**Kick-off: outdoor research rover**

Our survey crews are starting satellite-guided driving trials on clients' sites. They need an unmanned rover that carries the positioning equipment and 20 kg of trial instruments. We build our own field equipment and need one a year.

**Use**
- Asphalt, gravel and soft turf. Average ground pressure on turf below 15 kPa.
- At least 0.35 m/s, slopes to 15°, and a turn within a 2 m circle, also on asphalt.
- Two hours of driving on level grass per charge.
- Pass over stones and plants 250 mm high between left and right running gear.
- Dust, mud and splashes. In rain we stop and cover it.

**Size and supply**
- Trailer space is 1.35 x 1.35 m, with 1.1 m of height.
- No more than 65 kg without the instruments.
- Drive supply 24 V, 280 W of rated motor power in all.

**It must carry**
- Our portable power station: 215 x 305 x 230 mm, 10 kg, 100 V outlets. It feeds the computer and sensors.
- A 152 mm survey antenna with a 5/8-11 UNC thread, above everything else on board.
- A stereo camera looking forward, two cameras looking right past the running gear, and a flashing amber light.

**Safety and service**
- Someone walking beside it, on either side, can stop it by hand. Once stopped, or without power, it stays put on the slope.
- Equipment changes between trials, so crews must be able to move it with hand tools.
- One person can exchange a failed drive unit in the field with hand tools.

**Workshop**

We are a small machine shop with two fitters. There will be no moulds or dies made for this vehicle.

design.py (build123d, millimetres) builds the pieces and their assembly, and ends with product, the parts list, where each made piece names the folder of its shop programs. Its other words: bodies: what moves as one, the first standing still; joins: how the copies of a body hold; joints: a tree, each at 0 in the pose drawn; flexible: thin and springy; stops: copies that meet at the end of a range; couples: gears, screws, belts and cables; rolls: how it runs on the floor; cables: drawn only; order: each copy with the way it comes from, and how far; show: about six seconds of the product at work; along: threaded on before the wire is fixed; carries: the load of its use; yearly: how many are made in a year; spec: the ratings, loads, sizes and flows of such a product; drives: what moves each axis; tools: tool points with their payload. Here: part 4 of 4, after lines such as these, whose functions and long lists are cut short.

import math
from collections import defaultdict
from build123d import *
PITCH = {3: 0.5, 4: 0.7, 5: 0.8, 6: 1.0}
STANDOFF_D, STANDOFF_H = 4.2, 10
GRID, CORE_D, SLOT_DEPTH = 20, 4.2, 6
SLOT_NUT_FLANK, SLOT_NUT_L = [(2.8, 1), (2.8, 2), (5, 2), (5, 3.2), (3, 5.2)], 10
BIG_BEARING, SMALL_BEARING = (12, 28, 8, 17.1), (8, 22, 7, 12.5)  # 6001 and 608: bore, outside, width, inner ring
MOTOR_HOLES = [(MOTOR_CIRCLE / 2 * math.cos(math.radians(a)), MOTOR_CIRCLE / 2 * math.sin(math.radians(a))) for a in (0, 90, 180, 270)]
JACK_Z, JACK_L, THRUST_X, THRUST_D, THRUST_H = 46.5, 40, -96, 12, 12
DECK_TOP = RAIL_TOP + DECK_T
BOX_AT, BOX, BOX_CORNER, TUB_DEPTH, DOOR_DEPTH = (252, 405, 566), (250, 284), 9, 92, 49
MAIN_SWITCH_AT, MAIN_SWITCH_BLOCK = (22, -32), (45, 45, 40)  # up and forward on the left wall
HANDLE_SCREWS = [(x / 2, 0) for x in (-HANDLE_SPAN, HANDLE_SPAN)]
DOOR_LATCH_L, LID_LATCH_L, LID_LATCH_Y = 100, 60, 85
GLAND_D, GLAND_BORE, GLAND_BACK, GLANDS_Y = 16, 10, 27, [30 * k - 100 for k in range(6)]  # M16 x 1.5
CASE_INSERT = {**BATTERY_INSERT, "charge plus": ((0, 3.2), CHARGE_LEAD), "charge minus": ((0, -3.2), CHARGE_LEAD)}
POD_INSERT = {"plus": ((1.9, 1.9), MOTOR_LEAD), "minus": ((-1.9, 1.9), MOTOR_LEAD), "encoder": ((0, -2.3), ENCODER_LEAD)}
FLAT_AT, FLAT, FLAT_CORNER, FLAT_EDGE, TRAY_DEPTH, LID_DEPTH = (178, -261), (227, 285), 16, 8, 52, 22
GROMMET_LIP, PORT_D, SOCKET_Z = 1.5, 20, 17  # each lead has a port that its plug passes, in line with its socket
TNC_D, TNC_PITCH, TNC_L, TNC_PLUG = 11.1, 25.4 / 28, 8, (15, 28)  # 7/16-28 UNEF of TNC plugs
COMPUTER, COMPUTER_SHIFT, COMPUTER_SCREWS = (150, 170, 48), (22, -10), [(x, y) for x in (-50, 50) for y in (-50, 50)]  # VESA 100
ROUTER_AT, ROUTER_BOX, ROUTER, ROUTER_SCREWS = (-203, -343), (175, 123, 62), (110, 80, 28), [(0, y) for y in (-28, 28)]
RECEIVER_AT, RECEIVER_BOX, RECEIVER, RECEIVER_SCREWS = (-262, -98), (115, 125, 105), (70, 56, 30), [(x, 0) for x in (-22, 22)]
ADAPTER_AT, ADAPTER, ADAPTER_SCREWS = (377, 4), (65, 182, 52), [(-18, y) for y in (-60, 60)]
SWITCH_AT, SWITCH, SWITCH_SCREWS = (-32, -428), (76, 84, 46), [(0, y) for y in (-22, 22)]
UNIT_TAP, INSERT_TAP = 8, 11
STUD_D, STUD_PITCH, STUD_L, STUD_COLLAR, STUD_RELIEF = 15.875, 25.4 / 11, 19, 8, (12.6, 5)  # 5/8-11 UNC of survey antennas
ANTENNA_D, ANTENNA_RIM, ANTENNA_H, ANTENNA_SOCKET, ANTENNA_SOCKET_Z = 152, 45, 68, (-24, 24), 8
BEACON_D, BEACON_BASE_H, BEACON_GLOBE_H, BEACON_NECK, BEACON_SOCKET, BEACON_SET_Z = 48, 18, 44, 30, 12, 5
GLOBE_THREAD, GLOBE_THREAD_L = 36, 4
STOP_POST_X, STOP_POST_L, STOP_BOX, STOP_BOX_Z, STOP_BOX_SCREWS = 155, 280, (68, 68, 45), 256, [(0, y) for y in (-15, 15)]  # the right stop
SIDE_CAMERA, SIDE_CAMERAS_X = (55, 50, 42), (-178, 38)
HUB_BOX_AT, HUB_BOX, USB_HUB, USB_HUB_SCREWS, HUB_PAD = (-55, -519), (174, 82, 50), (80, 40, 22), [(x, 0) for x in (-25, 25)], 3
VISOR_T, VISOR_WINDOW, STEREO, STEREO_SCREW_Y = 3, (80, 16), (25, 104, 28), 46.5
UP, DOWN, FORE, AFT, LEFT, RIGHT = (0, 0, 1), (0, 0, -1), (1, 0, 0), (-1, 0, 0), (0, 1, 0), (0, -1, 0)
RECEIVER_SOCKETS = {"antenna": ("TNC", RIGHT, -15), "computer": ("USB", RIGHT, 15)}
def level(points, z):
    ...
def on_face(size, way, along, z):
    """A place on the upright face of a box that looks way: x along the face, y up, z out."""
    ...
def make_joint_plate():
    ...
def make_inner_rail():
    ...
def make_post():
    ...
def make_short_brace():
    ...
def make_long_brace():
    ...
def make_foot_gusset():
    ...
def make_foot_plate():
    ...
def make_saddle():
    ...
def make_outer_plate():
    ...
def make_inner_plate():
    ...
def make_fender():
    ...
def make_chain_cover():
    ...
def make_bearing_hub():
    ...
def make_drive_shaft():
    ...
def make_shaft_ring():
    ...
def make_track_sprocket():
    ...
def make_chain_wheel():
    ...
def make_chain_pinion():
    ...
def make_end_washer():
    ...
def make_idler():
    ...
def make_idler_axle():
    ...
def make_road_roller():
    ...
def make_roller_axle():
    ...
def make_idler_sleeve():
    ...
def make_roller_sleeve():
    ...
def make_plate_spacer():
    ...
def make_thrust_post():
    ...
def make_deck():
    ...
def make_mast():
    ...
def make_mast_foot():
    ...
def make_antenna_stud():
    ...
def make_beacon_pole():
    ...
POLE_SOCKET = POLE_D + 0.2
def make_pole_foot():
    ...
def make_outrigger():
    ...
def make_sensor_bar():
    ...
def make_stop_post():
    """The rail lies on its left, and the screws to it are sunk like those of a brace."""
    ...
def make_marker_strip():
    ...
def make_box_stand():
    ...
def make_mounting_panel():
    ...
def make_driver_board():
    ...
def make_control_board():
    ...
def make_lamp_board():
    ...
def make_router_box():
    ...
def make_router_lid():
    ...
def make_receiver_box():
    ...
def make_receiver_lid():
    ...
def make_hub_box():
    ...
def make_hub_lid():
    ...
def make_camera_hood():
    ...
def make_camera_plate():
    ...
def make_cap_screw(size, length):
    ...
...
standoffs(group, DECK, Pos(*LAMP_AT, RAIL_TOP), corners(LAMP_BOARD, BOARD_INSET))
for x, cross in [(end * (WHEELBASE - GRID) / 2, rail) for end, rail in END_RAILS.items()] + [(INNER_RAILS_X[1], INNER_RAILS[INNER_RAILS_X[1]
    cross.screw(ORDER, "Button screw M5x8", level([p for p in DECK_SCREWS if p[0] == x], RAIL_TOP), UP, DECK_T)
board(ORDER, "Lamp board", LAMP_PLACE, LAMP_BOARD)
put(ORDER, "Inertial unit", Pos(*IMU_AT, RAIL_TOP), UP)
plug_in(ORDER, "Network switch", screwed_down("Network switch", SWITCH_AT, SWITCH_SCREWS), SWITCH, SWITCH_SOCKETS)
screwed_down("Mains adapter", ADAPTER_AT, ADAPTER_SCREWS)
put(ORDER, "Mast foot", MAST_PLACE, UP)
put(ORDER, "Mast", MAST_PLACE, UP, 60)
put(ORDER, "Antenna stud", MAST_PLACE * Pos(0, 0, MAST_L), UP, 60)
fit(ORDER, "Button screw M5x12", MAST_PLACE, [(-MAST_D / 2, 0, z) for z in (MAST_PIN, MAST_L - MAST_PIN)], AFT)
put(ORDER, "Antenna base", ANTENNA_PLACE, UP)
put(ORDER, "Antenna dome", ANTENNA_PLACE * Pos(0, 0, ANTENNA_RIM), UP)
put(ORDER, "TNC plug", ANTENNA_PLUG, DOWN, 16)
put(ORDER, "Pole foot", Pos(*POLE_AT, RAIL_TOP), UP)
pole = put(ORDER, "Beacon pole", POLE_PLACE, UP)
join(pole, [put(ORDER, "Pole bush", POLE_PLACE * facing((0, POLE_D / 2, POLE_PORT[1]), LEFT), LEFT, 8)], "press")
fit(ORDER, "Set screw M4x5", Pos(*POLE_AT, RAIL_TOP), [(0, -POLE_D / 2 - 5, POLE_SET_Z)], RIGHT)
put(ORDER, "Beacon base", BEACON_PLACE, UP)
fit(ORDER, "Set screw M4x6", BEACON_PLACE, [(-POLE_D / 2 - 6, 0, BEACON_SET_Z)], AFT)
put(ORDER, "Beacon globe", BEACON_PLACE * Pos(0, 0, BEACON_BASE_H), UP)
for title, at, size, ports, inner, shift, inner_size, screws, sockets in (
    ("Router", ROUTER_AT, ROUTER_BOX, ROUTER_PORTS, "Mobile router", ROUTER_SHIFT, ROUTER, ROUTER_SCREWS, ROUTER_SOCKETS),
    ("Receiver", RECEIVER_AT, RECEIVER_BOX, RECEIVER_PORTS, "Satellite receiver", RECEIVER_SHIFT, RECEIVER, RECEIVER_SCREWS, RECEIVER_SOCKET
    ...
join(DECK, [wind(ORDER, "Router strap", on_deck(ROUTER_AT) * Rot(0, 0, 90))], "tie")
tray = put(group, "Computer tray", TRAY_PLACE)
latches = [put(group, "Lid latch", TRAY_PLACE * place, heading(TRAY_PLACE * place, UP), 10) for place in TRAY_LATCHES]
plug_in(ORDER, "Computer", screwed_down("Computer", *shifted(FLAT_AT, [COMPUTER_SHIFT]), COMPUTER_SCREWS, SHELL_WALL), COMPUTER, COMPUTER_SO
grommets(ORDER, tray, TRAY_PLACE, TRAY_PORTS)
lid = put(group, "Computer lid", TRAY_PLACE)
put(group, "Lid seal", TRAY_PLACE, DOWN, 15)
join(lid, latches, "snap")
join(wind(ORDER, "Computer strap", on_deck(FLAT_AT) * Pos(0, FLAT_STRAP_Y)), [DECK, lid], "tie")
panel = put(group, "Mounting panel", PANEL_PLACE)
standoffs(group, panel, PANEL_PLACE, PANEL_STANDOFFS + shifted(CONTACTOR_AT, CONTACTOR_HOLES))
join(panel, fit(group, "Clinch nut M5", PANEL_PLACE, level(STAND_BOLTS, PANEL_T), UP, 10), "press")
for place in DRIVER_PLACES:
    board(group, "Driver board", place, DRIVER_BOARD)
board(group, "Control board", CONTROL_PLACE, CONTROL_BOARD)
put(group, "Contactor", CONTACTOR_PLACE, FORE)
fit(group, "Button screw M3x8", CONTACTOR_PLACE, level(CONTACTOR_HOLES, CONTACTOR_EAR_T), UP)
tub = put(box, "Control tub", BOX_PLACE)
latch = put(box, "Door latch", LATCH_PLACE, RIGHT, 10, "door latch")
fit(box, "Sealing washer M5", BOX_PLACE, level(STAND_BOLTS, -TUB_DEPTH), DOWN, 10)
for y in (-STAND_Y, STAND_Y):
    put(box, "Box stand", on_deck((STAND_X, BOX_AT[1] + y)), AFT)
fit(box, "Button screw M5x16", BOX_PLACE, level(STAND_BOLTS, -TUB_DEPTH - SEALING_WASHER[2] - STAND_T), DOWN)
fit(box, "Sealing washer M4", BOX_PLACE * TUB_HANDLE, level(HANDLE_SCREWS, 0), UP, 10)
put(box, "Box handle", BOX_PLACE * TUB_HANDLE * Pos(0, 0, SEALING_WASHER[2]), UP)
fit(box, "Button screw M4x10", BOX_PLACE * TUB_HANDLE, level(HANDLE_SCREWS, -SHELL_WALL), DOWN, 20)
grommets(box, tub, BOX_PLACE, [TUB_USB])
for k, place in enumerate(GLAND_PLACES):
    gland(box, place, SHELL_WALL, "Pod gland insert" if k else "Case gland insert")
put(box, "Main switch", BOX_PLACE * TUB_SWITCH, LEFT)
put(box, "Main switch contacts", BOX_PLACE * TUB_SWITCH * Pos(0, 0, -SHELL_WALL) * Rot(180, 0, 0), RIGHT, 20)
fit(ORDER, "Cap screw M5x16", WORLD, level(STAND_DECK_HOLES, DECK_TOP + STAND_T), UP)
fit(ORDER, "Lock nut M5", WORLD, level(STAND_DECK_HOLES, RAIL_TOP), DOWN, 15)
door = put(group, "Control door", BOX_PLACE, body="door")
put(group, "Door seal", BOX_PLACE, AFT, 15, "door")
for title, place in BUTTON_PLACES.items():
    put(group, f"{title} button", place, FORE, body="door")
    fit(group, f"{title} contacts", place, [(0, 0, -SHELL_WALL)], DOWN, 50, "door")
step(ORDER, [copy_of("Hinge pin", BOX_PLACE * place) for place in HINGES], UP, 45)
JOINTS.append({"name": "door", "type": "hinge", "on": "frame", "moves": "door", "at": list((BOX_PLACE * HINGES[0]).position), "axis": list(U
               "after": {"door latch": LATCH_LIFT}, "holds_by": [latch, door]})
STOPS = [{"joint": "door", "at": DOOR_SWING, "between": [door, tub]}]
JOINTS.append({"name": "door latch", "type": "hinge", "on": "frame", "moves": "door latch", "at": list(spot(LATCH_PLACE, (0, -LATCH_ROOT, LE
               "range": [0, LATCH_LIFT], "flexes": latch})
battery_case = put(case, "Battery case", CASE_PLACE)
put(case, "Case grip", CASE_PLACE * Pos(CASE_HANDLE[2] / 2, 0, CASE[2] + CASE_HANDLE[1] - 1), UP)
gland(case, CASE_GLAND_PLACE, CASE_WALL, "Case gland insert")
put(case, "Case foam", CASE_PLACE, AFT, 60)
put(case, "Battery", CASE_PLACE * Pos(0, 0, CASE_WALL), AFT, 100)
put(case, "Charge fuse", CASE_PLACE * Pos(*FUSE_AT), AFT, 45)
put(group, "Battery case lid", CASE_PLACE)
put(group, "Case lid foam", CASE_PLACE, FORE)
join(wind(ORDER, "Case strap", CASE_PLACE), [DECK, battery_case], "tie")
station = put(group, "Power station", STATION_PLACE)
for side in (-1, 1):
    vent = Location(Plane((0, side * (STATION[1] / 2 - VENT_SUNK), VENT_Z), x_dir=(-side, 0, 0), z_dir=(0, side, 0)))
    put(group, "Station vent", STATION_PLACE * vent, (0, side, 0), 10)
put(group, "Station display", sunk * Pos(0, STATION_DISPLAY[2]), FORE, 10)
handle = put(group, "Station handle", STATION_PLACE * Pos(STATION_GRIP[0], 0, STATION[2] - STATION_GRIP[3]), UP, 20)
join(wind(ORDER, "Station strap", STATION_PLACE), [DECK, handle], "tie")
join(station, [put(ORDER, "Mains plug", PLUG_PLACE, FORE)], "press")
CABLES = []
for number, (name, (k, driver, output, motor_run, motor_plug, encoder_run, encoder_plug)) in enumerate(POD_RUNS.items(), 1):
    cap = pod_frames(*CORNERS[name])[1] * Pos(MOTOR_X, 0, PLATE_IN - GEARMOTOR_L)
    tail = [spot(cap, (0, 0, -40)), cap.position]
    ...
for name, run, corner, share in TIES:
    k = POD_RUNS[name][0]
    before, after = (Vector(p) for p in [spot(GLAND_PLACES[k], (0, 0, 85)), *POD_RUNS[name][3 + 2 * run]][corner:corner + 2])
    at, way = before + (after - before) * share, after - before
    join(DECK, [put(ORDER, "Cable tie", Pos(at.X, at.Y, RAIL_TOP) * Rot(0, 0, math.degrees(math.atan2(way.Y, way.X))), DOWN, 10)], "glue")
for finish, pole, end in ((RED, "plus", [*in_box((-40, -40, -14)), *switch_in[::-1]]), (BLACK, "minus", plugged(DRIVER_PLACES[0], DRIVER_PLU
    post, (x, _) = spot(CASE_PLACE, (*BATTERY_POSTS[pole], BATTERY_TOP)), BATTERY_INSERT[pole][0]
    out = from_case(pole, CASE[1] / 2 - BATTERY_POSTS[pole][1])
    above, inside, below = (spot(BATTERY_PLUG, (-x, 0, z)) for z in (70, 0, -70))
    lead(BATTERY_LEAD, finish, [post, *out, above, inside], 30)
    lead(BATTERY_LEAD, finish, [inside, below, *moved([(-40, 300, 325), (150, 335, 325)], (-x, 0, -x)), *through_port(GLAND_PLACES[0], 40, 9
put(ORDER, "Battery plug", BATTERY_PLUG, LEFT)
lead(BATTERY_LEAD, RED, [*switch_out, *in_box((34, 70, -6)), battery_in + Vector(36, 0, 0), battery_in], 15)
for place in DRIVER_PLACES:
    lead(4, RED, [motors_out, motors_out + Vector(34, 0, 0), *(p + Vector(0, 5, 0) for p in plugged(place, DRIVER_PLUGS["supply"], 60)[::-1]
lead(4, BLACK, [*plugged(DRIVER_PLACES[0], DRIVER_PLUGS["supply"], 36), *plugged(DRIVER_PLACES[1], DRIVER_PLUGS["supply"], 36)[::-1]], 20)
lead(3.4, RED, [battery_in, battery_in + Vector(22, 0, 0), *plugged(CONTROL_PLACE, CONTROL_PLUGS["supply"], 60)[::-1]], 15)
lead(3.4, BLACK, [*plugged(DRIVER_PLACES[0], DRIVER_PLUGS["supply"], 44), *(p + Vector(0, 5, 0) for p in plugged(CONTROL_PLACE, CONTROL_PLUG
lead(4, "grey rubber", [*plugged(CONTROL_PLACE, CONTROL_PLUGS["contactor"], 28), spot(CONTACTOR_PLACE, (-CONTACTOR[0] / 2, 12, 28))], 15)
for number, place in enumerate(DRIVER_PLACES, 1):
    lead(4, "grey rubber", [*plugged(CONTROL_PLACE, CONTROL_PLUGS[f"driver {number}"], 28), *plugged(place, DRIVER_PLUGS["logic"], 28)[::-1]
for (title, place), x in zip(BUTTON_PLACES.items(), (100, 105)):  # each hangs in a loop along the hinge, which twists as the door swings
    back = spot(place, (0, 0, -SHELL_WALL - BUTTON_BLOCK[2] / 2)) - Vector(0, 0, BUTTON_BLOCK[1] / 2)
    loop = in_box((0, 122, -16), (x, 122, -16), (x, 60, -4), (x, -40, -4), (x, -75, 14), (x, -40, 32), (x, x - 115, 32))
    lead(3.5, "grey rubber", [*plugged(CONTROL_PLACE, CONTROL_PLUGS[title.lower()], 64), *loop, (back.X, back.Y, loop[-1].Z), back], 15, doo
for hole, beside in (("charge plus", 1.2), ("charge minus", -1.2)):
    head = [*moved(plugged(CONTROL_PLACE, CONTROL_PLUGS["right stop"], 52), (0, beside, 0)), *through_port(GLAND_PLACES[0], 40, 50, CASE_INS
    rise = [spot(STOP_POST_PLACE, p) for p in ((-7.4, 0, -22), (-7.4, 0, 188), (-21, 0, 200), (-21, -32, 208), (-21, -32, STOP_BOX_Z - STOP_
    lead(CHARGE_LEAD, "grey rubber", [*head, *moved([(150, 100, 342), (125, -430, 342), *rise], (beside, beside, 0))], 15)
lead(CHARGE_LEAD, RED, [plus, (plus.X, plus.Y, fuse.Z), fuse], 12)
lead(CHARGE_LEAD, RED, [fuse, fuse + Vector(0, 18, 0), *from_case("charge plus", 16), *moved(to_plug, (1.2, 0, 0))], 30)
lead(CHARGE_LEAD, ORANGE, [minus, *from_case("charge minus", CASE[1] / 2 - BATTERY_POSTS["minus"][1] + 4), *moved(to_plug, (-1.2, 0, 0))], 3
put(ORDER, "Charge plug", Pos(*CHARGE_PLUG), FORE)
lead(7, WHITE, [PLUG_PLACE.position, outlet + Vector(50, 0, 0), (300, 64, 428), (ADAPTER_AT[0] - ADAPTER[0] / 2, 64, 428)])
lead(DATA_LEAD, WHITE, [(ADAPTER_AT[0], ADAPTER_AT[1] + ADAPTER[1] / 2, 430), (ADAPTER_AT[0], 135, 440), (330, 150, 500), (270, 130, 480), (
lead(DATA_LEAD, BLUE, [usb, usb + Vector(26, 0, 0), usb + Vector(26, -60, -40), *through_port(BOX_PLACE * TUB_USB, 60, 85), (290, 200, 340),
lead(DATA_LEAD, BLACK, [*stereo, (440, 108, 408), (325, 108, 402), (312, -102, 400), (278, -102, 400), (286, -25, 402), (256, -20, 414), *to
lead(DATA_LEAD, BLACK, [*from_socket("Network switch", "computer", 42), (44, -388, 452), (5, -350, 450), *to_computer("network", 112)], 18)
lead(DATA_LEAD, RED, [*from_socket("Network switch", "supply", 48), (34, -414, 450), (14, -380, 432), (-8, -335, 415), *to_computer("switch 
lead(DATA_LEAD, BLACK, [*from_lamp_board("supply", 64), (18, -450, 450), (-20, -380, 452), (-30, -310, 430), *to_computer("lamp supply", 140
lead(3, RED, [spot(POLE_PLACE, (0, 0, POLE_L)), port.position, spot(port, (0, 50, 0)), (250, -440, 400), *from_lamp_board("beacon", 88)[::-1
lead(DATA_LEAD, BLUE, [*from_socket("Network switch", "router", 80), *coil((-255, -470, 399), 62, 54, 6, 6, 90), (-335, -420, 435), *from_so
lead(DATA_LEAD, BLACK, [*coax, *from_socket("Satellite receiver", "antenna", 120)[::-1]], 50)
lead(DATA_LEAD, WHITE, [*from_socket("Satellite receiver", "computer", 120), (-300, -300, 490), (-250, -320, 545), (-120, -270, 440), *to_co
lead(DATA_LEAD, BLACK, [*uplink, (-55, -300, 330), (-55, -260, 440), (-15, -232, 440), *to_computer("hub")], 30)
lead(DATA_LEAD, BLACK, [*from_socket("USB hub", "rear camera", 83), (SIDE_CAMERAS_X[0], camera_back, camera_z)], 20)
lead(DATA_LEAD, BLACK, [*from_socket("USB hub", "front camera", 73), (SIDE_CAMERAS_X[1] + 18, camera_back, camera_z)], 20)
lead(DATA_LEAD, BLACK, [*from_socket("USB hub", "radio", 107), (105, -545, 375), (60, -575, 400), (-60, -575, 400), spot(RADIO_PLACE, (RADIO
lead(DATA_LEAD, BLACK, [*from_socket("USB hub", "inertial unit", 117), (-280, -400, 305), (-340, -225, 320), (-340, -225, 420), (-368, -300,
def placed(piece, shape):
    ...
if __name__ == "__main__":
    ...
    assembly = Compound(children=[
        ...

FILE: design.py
        *placed("Inner rail", make_inner_rail()),  # Inner rail
        *placed("Post", make_post()),  # Post
        *placed("Short brace", make_short_brace()),  # Short brace
        *placed("Long brace", make_long_brace()),  # Long brace
        *placed("Foot gusset", make_foot_gusset()),  # Foot gusset
        *placed("Outrigger", make_outrigger()),  # Outrigger
        *placed("Sensor bar", make_sensor_bar()),  # Sensor bar
        *placed("Stop post", make_stop_post()),  # Stop post
        *placed("Beacon pole", make_beacon_pole()),  # Beacon pole
        *placed("Foot plate", make_foot_plate()),  # Foot plate
        *placed("Pole foot", make_pole_foot()),  # Pole foot
        *placed("Mast foot", make_mast_foot()),  # Mast foot
        *placed("Plate spacer", make_plate_spacer()),  # Plate spacer
        *placed("Idler sleeve", make_idler_sleeve()),  # Idler sleeve
        *placed("Roller sleeve", make_roller_sleeve()),  # Roller sleeve
        *placed("Joint plate", make_joint_plate()),  # Joint plate
        *placed("Outer plate", make_outer_plate()),  # Outer plate
        *placed("Inner plate", make_inner_plate()),  # Inner plate
        *placed("Saddle", make_saddle()),  # Saddle
        *placed("Bearing hub", make_bearing_hub()),  # Bearing hub
        *placed("Mast", make_mast()),  # Mast
        *placed("Antenna stud", make_antenna_stud()),  # Antenna stud
        *placed("Chain cover", make_chain_cover()),  # Chain cover
        *placed("Deck", make_deck()),  # Deck
        *placed("Box stand", make_box_stand()),  # Box stand
        *placed("Mounting panel", make_mounting_panel()),  # Mounting panel
        *placed("Camera plate", make_camera_plate()),  # Camera plate
        *placed("Fender", make_fender()),  # Fender
        *placed("End washer", make_end_washer()),  # End washer
        *placed("Drive shaft", make_drive_shaft()),  # Drive shaft
        *placed("Shaft ring", make_shaft_ring()),  # Shaft ring
        *placed("Chain wheel", make_chain_wheel()),  # Chain wheel
        *placed("Chain pinion", make_chain_pinion()),  # Chain pinion
        *placed("Idler axle", make_idler_axle()),  # Idler axle
        *placed("Roller axle", make_roller_axle()),  # Roller axle
        *placed("Thrust post", make_thrust_post()),  # Thrust post
        *placed("Track sprocket", make_track_sprocket()),  # Track sprocket
        *placed("Idler", make_idler()),  # Idler
        *placed("Road roller", make_road_roller()),  # Road roller
        *placed("Control tub", make_control_tub()),  # Control tub
        *placed("Control door", make_control_door()),  # Control door
        *placed("Computer tray", make_computer_tray()),  # Computer tray
        *placed("Computer lid", make_computer_lid()),  # Computer lid
        *placed("Door latch", make_case_latch(DOOR_LATCH_L)),  # Door latch
        *placed("Lid latch", make_case_latch(LID_LATCH_L)),  # Lid latch
        *placed("Hinge pin", make_hinge_pin()),  # Hinge pin
        *placed("Router box", make_router_box()),  # Router box
        *placed("Router lid", make_router_lid()),  # Router lid
        *placed("Receiver box", make_receiver_box()),  # Receiver box
        *placed("Receiver lid", make_receiver_lid()),  # Receiver lid
        *placed("Hub box", make_hub_box()),  # Hub box
        *placed("Hub lid", make_hub_lid()),  # Hub lid
        *placed("Camera hood", make_camera_hood()),  # Camera hood
        *placed("Marker strip", make_marker_strip()),  # Marker strip
        *placed("Driver board", make_driver_board()),  # Driver board
        *placed("Control board", make_control_board()),  # Control board
        *placed("Lamp board", make_lamp_board()),  # Lamp board
        *placed("Track", make_track()),  # Track
        *placed("Chain", make_chain()),  # Chain
        *placed("Gearmotor", make_gearmotor()),  # Gearmotor
        *placed("Gearmotor shaft", make_gearmotor_shaft()),  # Gearmotor shaft
        *placed("Bearing 6001 inner ring", make_inner_ring(BIG_BEARING)),  # Bearing 6001 inner ring
        *placed("Bearing 6001 outer ring", make_outer_ring(BIG_BEARING)),  # Bearing 6001 outer ring
        *placed("Bearing 608 inner ring", make_inner_ring(SMALL_BEARING)),  # Bearing 608 inner ring
        *placed("Bearing 608 outer ring", make_outer_ring(SMALL_BEARING)),  # Bearing 608 outer ring
        *placed("Long key", make_long_key()),  # Long key
        *placed("Motor key", make_motor_key()),  # Motor key
        *placed("Short key", make_short_key()),  # Short key
        *placed("Corner bracket", make_corner_bracket()),  # Corner bracket
        *placed("Rail cap", make_rail_cap()),  # Rail cap
        *placed("Power station", make_power_station()),  # Power station
        *placed("Station vent", make_station_vent()),  # Station vent
        *placed("Station display", make_station_display()),  # Station display
        *placed("Station handle", make_station_handle()),  # Station handle
        *placed("Mains plug", make_mains_plug()),  # Mains plug
        *placed("Mains adapter", make_mains_adapter()),  # Mains adapter
        *placed("Battery case", make_battery_case()),  # Battery case
        *placed("Battery case lid", make_battery_case_lid()),  # Battery case lid
        *placed("Case foam", make_case_foam()),  # Case foam
        *placed("Case lid foam", make_case_lid_foam()),  # Case lid foam
        *placed("Charge fuse", make_charge_fuse()),  # Charge fuse
        *placed("Case grip", make_case_grip()),  # Case grip
        *placed("Battery", make_battery()),  # Battery
        *placed("Contactor", make_contactor()),  # Contactor
        *placed("Stop button", make_stop_button()),  # Stop button
        *placed("Stop contacts", make_contact_block()),  # Stop contacts
        *placed("Start button", make_start_button()),  # Start button
        *placed("Start contacts", make_contact_block()),  # Start contacts
        *placed("Stop box", make_stop_box()),  # Stop box
        *placed("Stop box button", make_stop_button()),  # Stop box button
        *placed("Main switch", make_main_switch()),  # Main switch
        *placed("Main switch contacts", make_contact_block(MAIN_SWITCH_BLOCK)),  # Main switch contacts
        *placed("Box handle", make_box_handle()),  # Box handle
        *placed("Door seal", make_case_seal(BOX, BOX_CORNER)),  # Door seal
        *placed("Lid seal", make_case_seal(FLAT, FLAT_CORNER)),  # Lid seal
        *placed("Computer strap", make_computer_strap()),  # Computer strap
        *placed("Router strap", make_router_strap()),  # Router strap
        *placed("Case strap", make_case_strap()),  # Case strap
        *placed("Station strap", make_station_strap()),  # Station strap
        *placed("Computer", make_computer()),  # Computer
        *placed("Network switch", make_network_switch()),  # Network switch
        *placed("Mobile router", make_mobile_router()),  # Mobile router
        *placed("Satellite receiver", make_satellite_receiver()),  # Satellite receiver
        *placed("USB hub", make_usb_hub()),  # USB hub
        *placed("Inertial unit", make_inertial_unit()),  # Inertial unit
        *placed("Side camera", make_side_camera()),  # Side camera
        *placed("Stereo camera", make_stereo_camera()),  # Stereo camera
        *placed("Radio", make_radio()),  # Radio
        *placed("Whip", make_whip()),  # Whip
        *placed("Antenna base", make_antenna_base()),  # Antenna base
        *placed("Antenna dome", make_antenna_dome()),  # Antenna dome
        *placed("Beacon base", make_beacon_base()),  # Beacon base
        *placed("Beacon globe", make_beacon_globe()),  # Beacon globe
        *placed("Pod plug", make_pod_plug()),  # Pod plug
        *placed("Encoder plug", make_encoder_plug()),  # Encoder plug
        *placed("Charge plug", make_charge_plug()),  # Charge plug
        *placed("Battery plug", make_battery_plug()),  # Battery plug
        *placed("USB plug", make_lead_plug("USB")),  # USB plug
        *placed("Ethernet plug", make_lead_plug("Ethernet")),  # Ethernet plug
        *placed("DC plug", make_lead_plug("DC")),  # DC plug
        *placed("TNC plug", make_tnc_plug()),  # TNC plug
        *placed("Cable gland", make_gland()),  # Cable gland
        *placed("Pod gland insert", make_gland_insert(POD_INSERT)),  # Pod gland insert
        *placed("Case gland insert", make_gland_insert(CASE_INSERT)),  # Case gland insert
        *placed("Large grommet", make_large_grommet()),  # Large grommet
        *placed("Pole bush", make_pole_bush()),  # Pole bush
        *placed("Cable tie", make_cable_tie()),  # Cable tie
        *placed("Pad limiter", make_pad_limiter()),  # Pad limiter
        *placed("Large washer", make_large_washer()),  # Large washer
        *placed("Sealing washer M4", make_sealing_washer(4)),  # Sealing washer M4
        *placed("Sealing washer M5", make_sealing_washer(5)),  # Sealing washer M5
        *placed("Gland nut", make_gland_nut()),  # Gland nut
        *placed("Slot nut", make_slot_nut()),  # Slot nut
        *placed("Standoff", make_standoff()),  # Standoff
        *placed("Clinch nut M5", make_clinch_nut()),  # Clinch nut M5
        *placed("Tapping screw", make_tapping_screw(2.9, 9.5)),  # Tapping screw
        *placed("Nut M4", make_nut()),  # Nut M4
        *placed("Lock nut M5", make_lock_nut()),  # Lock nut M5
        *placed("Button screw M3x6", make_button_screw(3, 6)),  # Button screw M3x6
        *placed("Button screw M3x8", make_button_screw(3, 8)),  # Button screw M3x8
        *placed("Button screw M4x10", make_button_screw(4, 10)),  # Button screw M4x10
        *placed("Button screw M4x12", make_button_screw(4, 12)),  # Button screw M4x12
        *placed("Button screw M4x40", make_button_screw(4, JACK_L)),  # Button screw M4x40
        *placed("Button screw M4x8", make_button_screw(4, 8)),  # Button screw M4x8
        *placed("Button screw M5x10", make_button_screw(5, 10)),  # Button screw M5x10
        *placed("Button screw M5x12", make_button_screw(5, 12)),  # Button screw M5x12
        *placed("Button screw M5x16", make_button_screw(5, 16)),  # Button screw M5x16
        *placed("Button screw M5x25", make_button_screw(5, 25)),  # Button screw M5x25
        *placed("Button screw M5x30", make_button_screw(5, 30)),  # Button screw M5x30
        *placed("Button screw M5x8", make_button_screw(5, 8)),  # Button screw M5x8
        *placed("Button screw M6x16", make_button_screw(6, 16)),  # Button screw M6x16
        *placed("Cap screw M5x10", make_cap_screw(5, 10)),  # Cap screw M5x10
        *placed("Cap screw M5x12", make_cap_screw(5, 12)),  # Cap screw M5x12
        *placed("Cap screw M5x16", make_cap_screw(5, 16)),  # Cap screw M5x16
        *placed("Cap screw M5x20", make_cap_screw(5, 20)),  # Cap screw M5x20
        *placed("Cap screw M6x25", make_cap_screw(6, 25)),  # Cap screw M6x25
        *placed("Countersunk screw M5x20", make_sunk_screw(5, 20)),  # Countersunk screw M5x20
        *placed("Set screw M4x4", make_set_screw(4, 4)),  # Set screw M4x4
        *placed("Set screw M4x5", make_set_screw(4, 5)),  # Set screw M4x5
        *placed("Set screw M4x6", make_set_screw(4, 6)),  # Set screw M4x6
    ])


def made(piece, material, finish):
    return {piece: {"folder": piece.lower().replace(" ", "_"), "material": material, "finish": finish}}


def bought(name, finish, material, grams, *threads):
    return {"bought": name, "finish": finish, "material": material, "grams": grams, **({"threads": list(threads)} if threads else {})}


def thread(size, start, way, length, pitch=None, male=False):
    return {"male": male, "d": size, "pitch": pitch or PITCH[size], "from": list(start), "to": list(Vector(start) + Vector(way) * length)}


def base_threads(points):
    return [thread(4, p, UP, UNIT_TAP) for p in level(points, 0)]


ANODISED, STAINLESS = "aluminium", "stainless steel"
SCREW_STANDARDS = {"Cap": "ISO4762", "Button": "ISO7380", "Countersunk": "ISO10642", "Set": "ISO4026"}
MADE = [
    ("aluminium 6063-T6", ANODISED, ["Side rail", "End rail", "Inner rail", "Post", "Short brace", "Long brace", "Foot gusset", "Outrigger", "Sensor bar", "Stop post", "Beacon pole"]),
    ("aluminium 6061-T6", ANODISED, ["Foot plate", "Pole foot", "Mast foot", "Plate spacer", "Idler sleeve", "Roller sleeve"]),
    ("aluminium 6061-T6", "#77767a paint", ["Outer plate", "Inner plate"]),
    ("aluminium 6061-T6", "black anodised", ["Saddle", "Bearing hub"]),
    ("aluminium 6061-T6", "#404145 paint", ["Mast", "Antenna stud"]),
    ("aluminium 6061-T6", "polished aluminium", ["Chain cover"]),
    ("aluminium 5052-H32", ANODISED, ["Deck", "Box stand", "Mounting panel"]),
    ("aluminium 5052-H32", "dark grey paint", ["Camera plate"]),
    ("stainless steel 304", STAINLESS, ["Fender", "End washer", "Joint plate"]),
    ("stainless steel 303", STAINLESS, ["Drive shaft", "Shaft ring", "Chain wheel", "Chain pinion", "Idler axle", "Roller axle", "Thrust post"]),
    ("acetal (POM)", "black plastic", ["Track sprocket", "Idler", "Road roller"]),
    ("PA12", "white plastic", ["Router box", "Router lid", "Receiver box", "Receiver lid", "Hub box", "Hub lid"]),
    ("PA12", "dark grey plastic", ["Camera hood"]),
    ("acrylic", "#7dee2a plastic", ["Marker strip"]),
    ("FR4", "green plastic", ["Driver board", "Control board"]),
    ("FR4", "red plastic", ["Lamp board"]),
]
GEARMOTOR = "brushed DC motor with planetary gearbox, 45 mm, 24 V 70 W 3600 rpm, 26.9:1, with Hall encoder and spring-applied brake 0.2 N m, 24 V 4 W"
POWER_STATION = "portable power station 1 kWh with 100 V AC outlets, lithium cells with protection and thermistor"
HARD_CASE = "upright hard case 274 x 236 x 95 with pluck foam"
WALL_BOX = "outdoor wall box 250 x 284 x 141, IP54, with hinged door, gasket and snap latch, supplied drilled"
FLAT_CASE = "equipment case 227 x 285 x 74, IP54, with gasket and two snap latches, supplied drilled"
ISOLATOR = "rotary main switch for a 22 mm hole, sealed, 32 A at 24 V DC"
ANTENNA = "GNSS survey antenna 152 mm, 5/8-11 UNC, TNC"
BEACON = "LED beacon 48 mm, amber, 12 V 2 W"
RADIO_SET = "radio receiver 5 V with whip antenna and a brass insert"
STOP, START = "latching mushroom stop button 22 mm, normally closed, 24 V 3 A", "push button 22 mm, normally open, 24 V 3 A"
RIGHT_STOP = "latching mushroom stop button in a sealed box 68 x 68 x 45, normally closed, 24 V 3 A, with two M5 brass inserts"

product = {
    "name": "Four-pod crawler research rover",
    "yearly": 1,
    "pieces": {
        **{k: v for material, finish, pieces in MADE for piece in pieces for k, v in made(piece, material, finish).items()},
        "Track": bought("rubber track belt, cord-reinforced, 66 wide, 33 pitches of 25", "black rubber", "rubber NR", 580),
        "Chain": bought("roller chain No. 25, 40 links, nickel-plated steel, 640 N working load", "nickel", "steel", 35),
        "Gearmotor": bought(GEARMOTOR, "#3c3f48 paint", "steel", 940, *[thread(4, p, DOWN, UNIT_TAP) for p in level(MOTOR_HOLES, 0)]),
        "Gearmotor shaft": bought(GEARMOTOR, "steel", "steel", 13),
        **{f"Bearing {size} {ring} ring": {"bought": f"BEARING {size}"} for size in (6001, 608) for ring in ("inner", "outer")},
        "Long key": bought("parallel key DIN 6885 A 4 x 4 x 40", STAINLESS, "stainless steel 304", 5),
        "Motor key": bought("parallel key DIN 6885 A 3 x 3 x 12", "steel", "steel C45", 1),
        "Short key": bought("parallel key DIN 6885 B 4 x 4 x 9", STAINLESS, "stainless steel 304", 1),
        "Corner bracket": bought("die-cast corner bracket 40 x 40 x 20 for slotted profile", ANODISED, "aluminium A380", 28),
        "Rail cap": bought("end cap for slotted profile 40 x 60, with ribbed pins", "#55565a plastic", "PA6", 8),
        "Power station": bought(POWER_STATION, "#45474f plastic", "ABS V0", 9700),
        "Station vent": bought(POWER_STATION, "#f0641e plastic", "ABS V0", 100),
        "Station display": bought(POWER_STATION, "black plastic", "PC", 15),
        "Station handle": bought(POWER_STATION, "#f08a6e plastic", "ABS V0", 70),
        "Mains plug": bought("moulded plug of the adapter's lead, 125 V 7 A", "white plastic", "PVC", 20),
        "Mains adapter": bought("double-insulated adapter 100 V AC to 12 V 120 W, fused", "white plastic", "PC V0", 480, *base_threads(ADAPTER_SCREWS)),
        # The case is opened only on the bench; its hinge is left out, and the two latches are one with it
        "Battery case": bought(HARD_CASE, "#1c1e22 plastic", "PP", 520),
        "Battery case lid": bought(HARD_CASE, "#1c1e22 plastic", "PP", 400),
        "Case foam": bought(HARD_CASE, "dark grey foam", "foam", 35),
        "Case lid foam": bought(HARD_CASE, "dark grey foam", "foam", 25),
        "Charge fuse": bought("in-line holder with a 7.5 A blade fuse", "black plastic", "PA6 V0", 8),
        "Case grip": bought(HARD_CASE, "#f0707a plastic", "TPE", 20),
        "Battery": bought("LiFePO4 battery 25.6 V 12 Ah, 30 A, with protection, thermistor and fuse", "dark grey plastic", "ABS V0", 2700),
        "Contactor": bought("DC contactor 40 A with auxiliary contact, coil 24 V 3 W", "light grey plastic", "PA6 V0", 260),
        "Stop button": bought(STOP, "#e0404c plastic", "PC", 25, thread(22, (0, 0, 0), DOWN, BUTTON_NECK, 1, True)),
        "Stop contacts": bought(STOP, "black plastic", "PA6 V0", 30, thread(22, (0, 0, 0), UP, BUTTON_NECK, 1)),
        "Start button": bought(START, "#168a5c plastic", "PC", 22, thread(22, (0, 0, 0), DOWN, BUTTON_NECK, 1, True)),
        "Start contacts": bought(START, "black plastic", "PA6 V0", 30, thread(22, (0, 0, 0), UP, BUTTON_NECK, 1)),
        "Stop box": bought(RIGHT_STOP, "#f0c020 plastic", "PC", 130, *[thread(5, p, UP, INSERT_TAP) for p in level(STOP_BOX_SCREWS, 0)], thread(22, (0, 0, STOP_BOX[2]), DOWN, BUTTON_NECK + 1, 1)),
        "Stop box button": bought(RIGHT_STOP, "#e0404c plastic", "PC", 25, thread(22, (0, 0, 0), DOWN, BUTTON_NECK, 1, True)),
        "Box handle": bought("bow handle, 104 centres, M4 brass inserts", "#38393d plastic", "PA6-GF30", 45, *base_threads(HANDLE_SCREWS)),
        "Main switch": bought(ISOLATOR, "#c8282c plastic", "PC", 35, thread(22, (0, 0, 0), DOWN, BUTTON_NECK, 1, True)),
        "Main switch contacts": bought(ISOLATOR, "black plastic", "PA6 V0", 95, thread(22, (0, 0, 0), UP, BUTTON_NECK, 1)),
        "Control tub": bought(WALL_BOX, "white plastic", "ASA", 420),
        "Control door": bought(WALL_BOX, "white plastic", "ASA", 380),
        "Door latch": bought(WALL_BOX, "white plastic", "ASA", 18),
        "Door seal": bought(WALL_BOX, "light grey foam", "foam", 5),
        "Hinge pin": bought(WALL_BOX, STAINLESS, "stainless steel 304", 2.6),
        "Computer tray": bought(FLAT_CASE, "white plastic", "ASA", 280),
        "Computer lid": bought(FLAT_CASE, "white plastic", "ASA", 245),
        "Lid latch": bought(FLAT_CASE, "white plastic", "ASA", 11),
        "Lid seal": bought(FLAT_CASE, "light grey foam", "foam", 5),
        "Case strap": {**bought("hook-and-loop cinch strap 25 x 900", "black fabric", "fabric", 20), "flexible": True},
        "Station strap": {**bought("hook-and-loop cinch strap 25 x 1200", "black fabric", "fabric", 26), "flexible": True},
        "Computer strap": {**bought("hook-and-loop strap 25 x 700", "#4a4b4a fabric", "fabric", 16), "flexible": True},
        "Router strap": {**bought("hook-and-loop strap 25 x 450", "black fabric", "fabric", 10), "flexible": True},
        "Computer": bought("fanless computer 12 V 15 W, with two 12 V outputs fused at 1 A, VESA 100", "black paint", "aluminium", 950, *base_threads(COMPUTER_SCREWS)),
        "Network switch": bought("sealed Ethernet switch, 5 ports, with passive PoE, 12 V 6 W", "#24282c paint", "aluminium", 220, *base_threads(SWITCH_SCREWS)),
        "Mobile router": bought("LTE router, powered over Ethernet, 3 W", "dark grey plastic", "ABS", 130, *base_threads(ROUTER_SCREWS)),
        "Satellite receiver": bought("RTK GNSS receiver, USB 5 V 1 W", "dark grey paint", "aluminium", 150, *base_threads(RECEIVER_SCREWS),
                                     thread(TNC_D, on_face(RECEIVER, *RECEIVER_SOCKETS["antenna"][1:], SOCKET_Z).position, RIGHT, TNC_L, TNC_PITCH, True)),
        "USB hub": bought("USB 3 hub, 4 ports, 5 V, with its own lead", "black plastic", "ABS", 50, *base_threads(USB_HUB_SCREWS)),
        "Inertial unit": bought("inertial measuring unit, USB 5 V 0.5 W", "#303236 paint", "aluminium", 60),
        "Side camera": bought("sealed USB camera 5 V 1 W, with a brass insert", "#2c2f3a plastic", "ABS", 90, thread(5, (0, GRID / 2 - SIDE_CAMERA[1] / 2, 0), DOWN, INSERT_TAP)),
        "Stereo camera": bought("stereo depth camera, USB 5 V 3 W", "aluminium", "aluminium", 80, *[thread(3, (x, 0, 0), DOWN, UNIT_TAP) for x in (-STEREO_SCREW_Y, STEREO_SCREW_Y)]),
        "Radio": bought(RADIO_SET, "#dfe3e8 plastic", "ABS", 80, thread(5, (0, 0, 0), UP, INSERT_TAP)),
        "Whip": bought(RADIO_SET, "black plastic", "TPE", 10),
        "Antenna base": bought(ANTENNA, "#5a5a5c paint", "aluminium", 260, thread(STUD_D, (0, 0, 0), UP, STUD_L + 3, STUD_PITCH), thread(TNC_D, (*ANTENNA_SOCKET, ANTENNA_SOCKET_Z), UP, TNC_L + 1, TNC_PITCH, True)),
        "Antenna dome": bought(ANTENNA, "white plastic", "ASA", 140),
        "Beacon base": bought(BEACON, "white plastic", "ABS", 25, thread(4, (-BEACON_NECK / 2, 0, BEACON_SET_Z), FORE, (BEACON_NECK - POLE_SOCKET) / 2), thread(GLOBE_THREAD, (0, 0, BEACON_BASE_H), DOWN, GLOBE_THREAD_L + 0.5, 1)),
        "Beacon globe": bought(BEACON, "#f7b008 plastic", "PC", 40, thread(GLOBE_THREAD, (0, 0, 0), DOWN, GLOBE_THREAD_L, 1, True)),
        # An in-line plug and its socket are one mated piece on their lead
        "Pod plug": bought("keyed in-line plug and socket, 2 poles, 15 A", "#d0505a plastic", "PA6", 9),
        "Encoder plug": bought("keyed in-line plug and socket, 6 poles, 2 A", "black plastic", "PA6", 9),
        "Charge plug": bought("XT60 charging plug with cap", "#e0cc50 plastic", "PA6", 12),
        "Battery plug": bought("XT60 in-line plug and socket, 30 A", "#e0cc50 plastic", "PA6", 8),
        "USB plug": bought("moulded USB A plug of a lead", "black plastic", "PVC", 5),
        "Ethernet plug": bought("8P8C plug of a patch lead, with boot", "#2c9cf0 plastic", "PC", 3),
        "DC plug": bought("moulded plug 5.5 x 2.1 of a 12 V lead", "black plastic", "PVC", 4),
        "TNC plug": bought("TNC plug of the coaxial lead", "nickel", "brass", 14, thread(TNC_D, (0, 0, 0), UP, TNC_L + 1, TNC_PITCH)),
        "Cable gland": {"bought": f"GLAND M{GLAND_D}", "finish": "light grey plastic"},
        "Pod gland insert": bought("multi-hole sealing insert for an M16 gland, 2 x 2.6 and 1 x 4", "black rubber", "rubber EPDM", 1),
        "Case gland insert": bought("multi-hole sealing insert for an M16 gland, 2 x 4 and 2 x 2.2", "black rubber", "rubber EPDM", 1),
        # A grommet is wrapped round its lead once the plug is through the wall; its slit is left out
        "Large grommet": bought("split sealing grommet for a 20 mm hole and a 5 mm lead", "light grey rubber", "rubber EPDM", 2),
        "Pole bush": bought("push-in cable bush for an 8 mm hole", "light grey rubber", "rubber EPDM", 0.3),
        "Cable tie": bought("self-adhesive mount 13 x 13 with a releasable cable tie", "white plastic", "PA6", 1),
        "Pad limiter": bought("spacer sleeve 10 x 5.5 x 3", ANODISED, "aluminium", 0.4),
        "Large washer": bought("large washer ISO 7093, for M5", STAINLESS, "stainless steel 304", 1),
        **{f"Sealing washer M{size}": bought(f"sealing washer {size} x 14 x 1.2", "black rubber", "rubber EPDM", 0.2) for size in (4, 5)},
        "Gland nut": bought("gland lock nut M16 x 1.5", "light grey plastic", "PA6", 1, thread(GLAND_D, (0, 0, 0), UP, 3.5, 1.5)),
        "Slot nut": bought("slot nut M5 for 6 mm slots, with a spring ball that keeps it where it is set", STAINLESS, "stainless steel 304", 2, thread(5, (0, 0, -SLOT_NUT_FLANK[0][1]), DOWN, SLOT_NUT_FLANK[-1][1] - SLOT_NUT_FLANK[0][1])),
        "Standoff": {"bought": f"STANDOFF M3x{STANDOFF_H}"},
        "Clinch nut M5": {"bought": "CLINCH M5"},
        "Tapping screw": {"bought": "TAPPING 2.9x9.5", "finish": STAINLESS},
        "Nut M4": {"bought": "ISO4032 M4", "finish": STAINLESS},
        "Lock nut M5": {"bought": "ISO7040 M5", "finish": STAINLESS},
        # Screws in metal go in with medium threadlocker, which no join lists
        **{piece: {"bought": f"{SCREW_STANDARDS[piece.split()[0]]} {piece.split()[-1]}", "finish": STAINLESS} for piece in sorted(PLACES) if " screw M" in piece},
    },
    "bodies": {"frame": ["Side rail-1"], **BODIES},
    "joins": JOINS,
    "joints": JOINTS,
    "stops": STOPS,
    "couples": COUPLES,
    "drives": DRIVES,
    "rolls": {"along": list(FORE), "wheels": WHEELS},
    "tools": [{"on": DECK, "at": [-140, 200, DECK_TOP], "payload_kg": 20}],
    "carries": [{"on": [DECK], "newtons": 200}],

    # Rails
    #   24 V motors: battery 25.6 V, 30 A fuse -> battery plug -> main switch 32 A -> contactor 40 A -> both driver boards, 28 A at the peak; 3.5 mm2 red and black.
    #     Each board has a 15 A fuse and a 30 V clamp. The control board fills their capacitors through 100 ohms before it permits the contactor.
    #   24 V control: main switch -> 2.5 mm2 -> control board, 2 A fuse -> contactor coil and brakes, and 5 V and 3.3 V for the logic.
    #   Charging: battery -> 7.5 A fuse in the case -> red and orange lead -> charge plug.
    #   100 V: power station -> white lead -> adapter. 12 V, 10 A: adapter -> computer -> two outputs of 1 A -> network switch and lamp board.
    # Loads
    #   Four motors, 3.8 A rated: a bridge chip that chops at 7 A and reports the current, and a 7.5 A fuse each; 1.5 mm2 red and black, through a pod plug.
    #   Four encoders and four brakes of 0.17 A: plugs 1 to 4 of the control board; a shielded six-core lead each, through an encoder plug.
    #     Springs apply the brakes: 4 x 0.2 N m x 43.5 / 47.7 mm = 730 N, and the loaded rover weighs 760 N. A brake is released only while the contactor's coil is fed.
    #   Two stop buttons: both in series with the contactor's coil and the brakes. Start button: across the contactor's holding contact. Plugs of unlike size;
    #     a two-core lead each for the buttons on the door, and two single leads for the right stop button.
    #   The control board can drop the coil too, and does so when the computer or the radio falls silent; blue USB lead.
    #   Stereo camera and satellite receiver: USB of the computer. Side cameras, radio and inertial unit: USB hub. Each sensor has its own lead.
    #   Antenna: coaxial lead to the receiver. Router: blue Ethernet lead to the switch. Beacon: lamp board. There is no fan.
    "cables": CABLES,
    "order": ORDER,
    "show": [{"move": {"roll": 600}, "seconds": 2.5}, {"light": True, "seconds": 0.5}, {"move": {"roll": 0}, "seconds": 2.5}],
    "spec": {"grams": 53000, "volts": 24, "watts": 280},
}
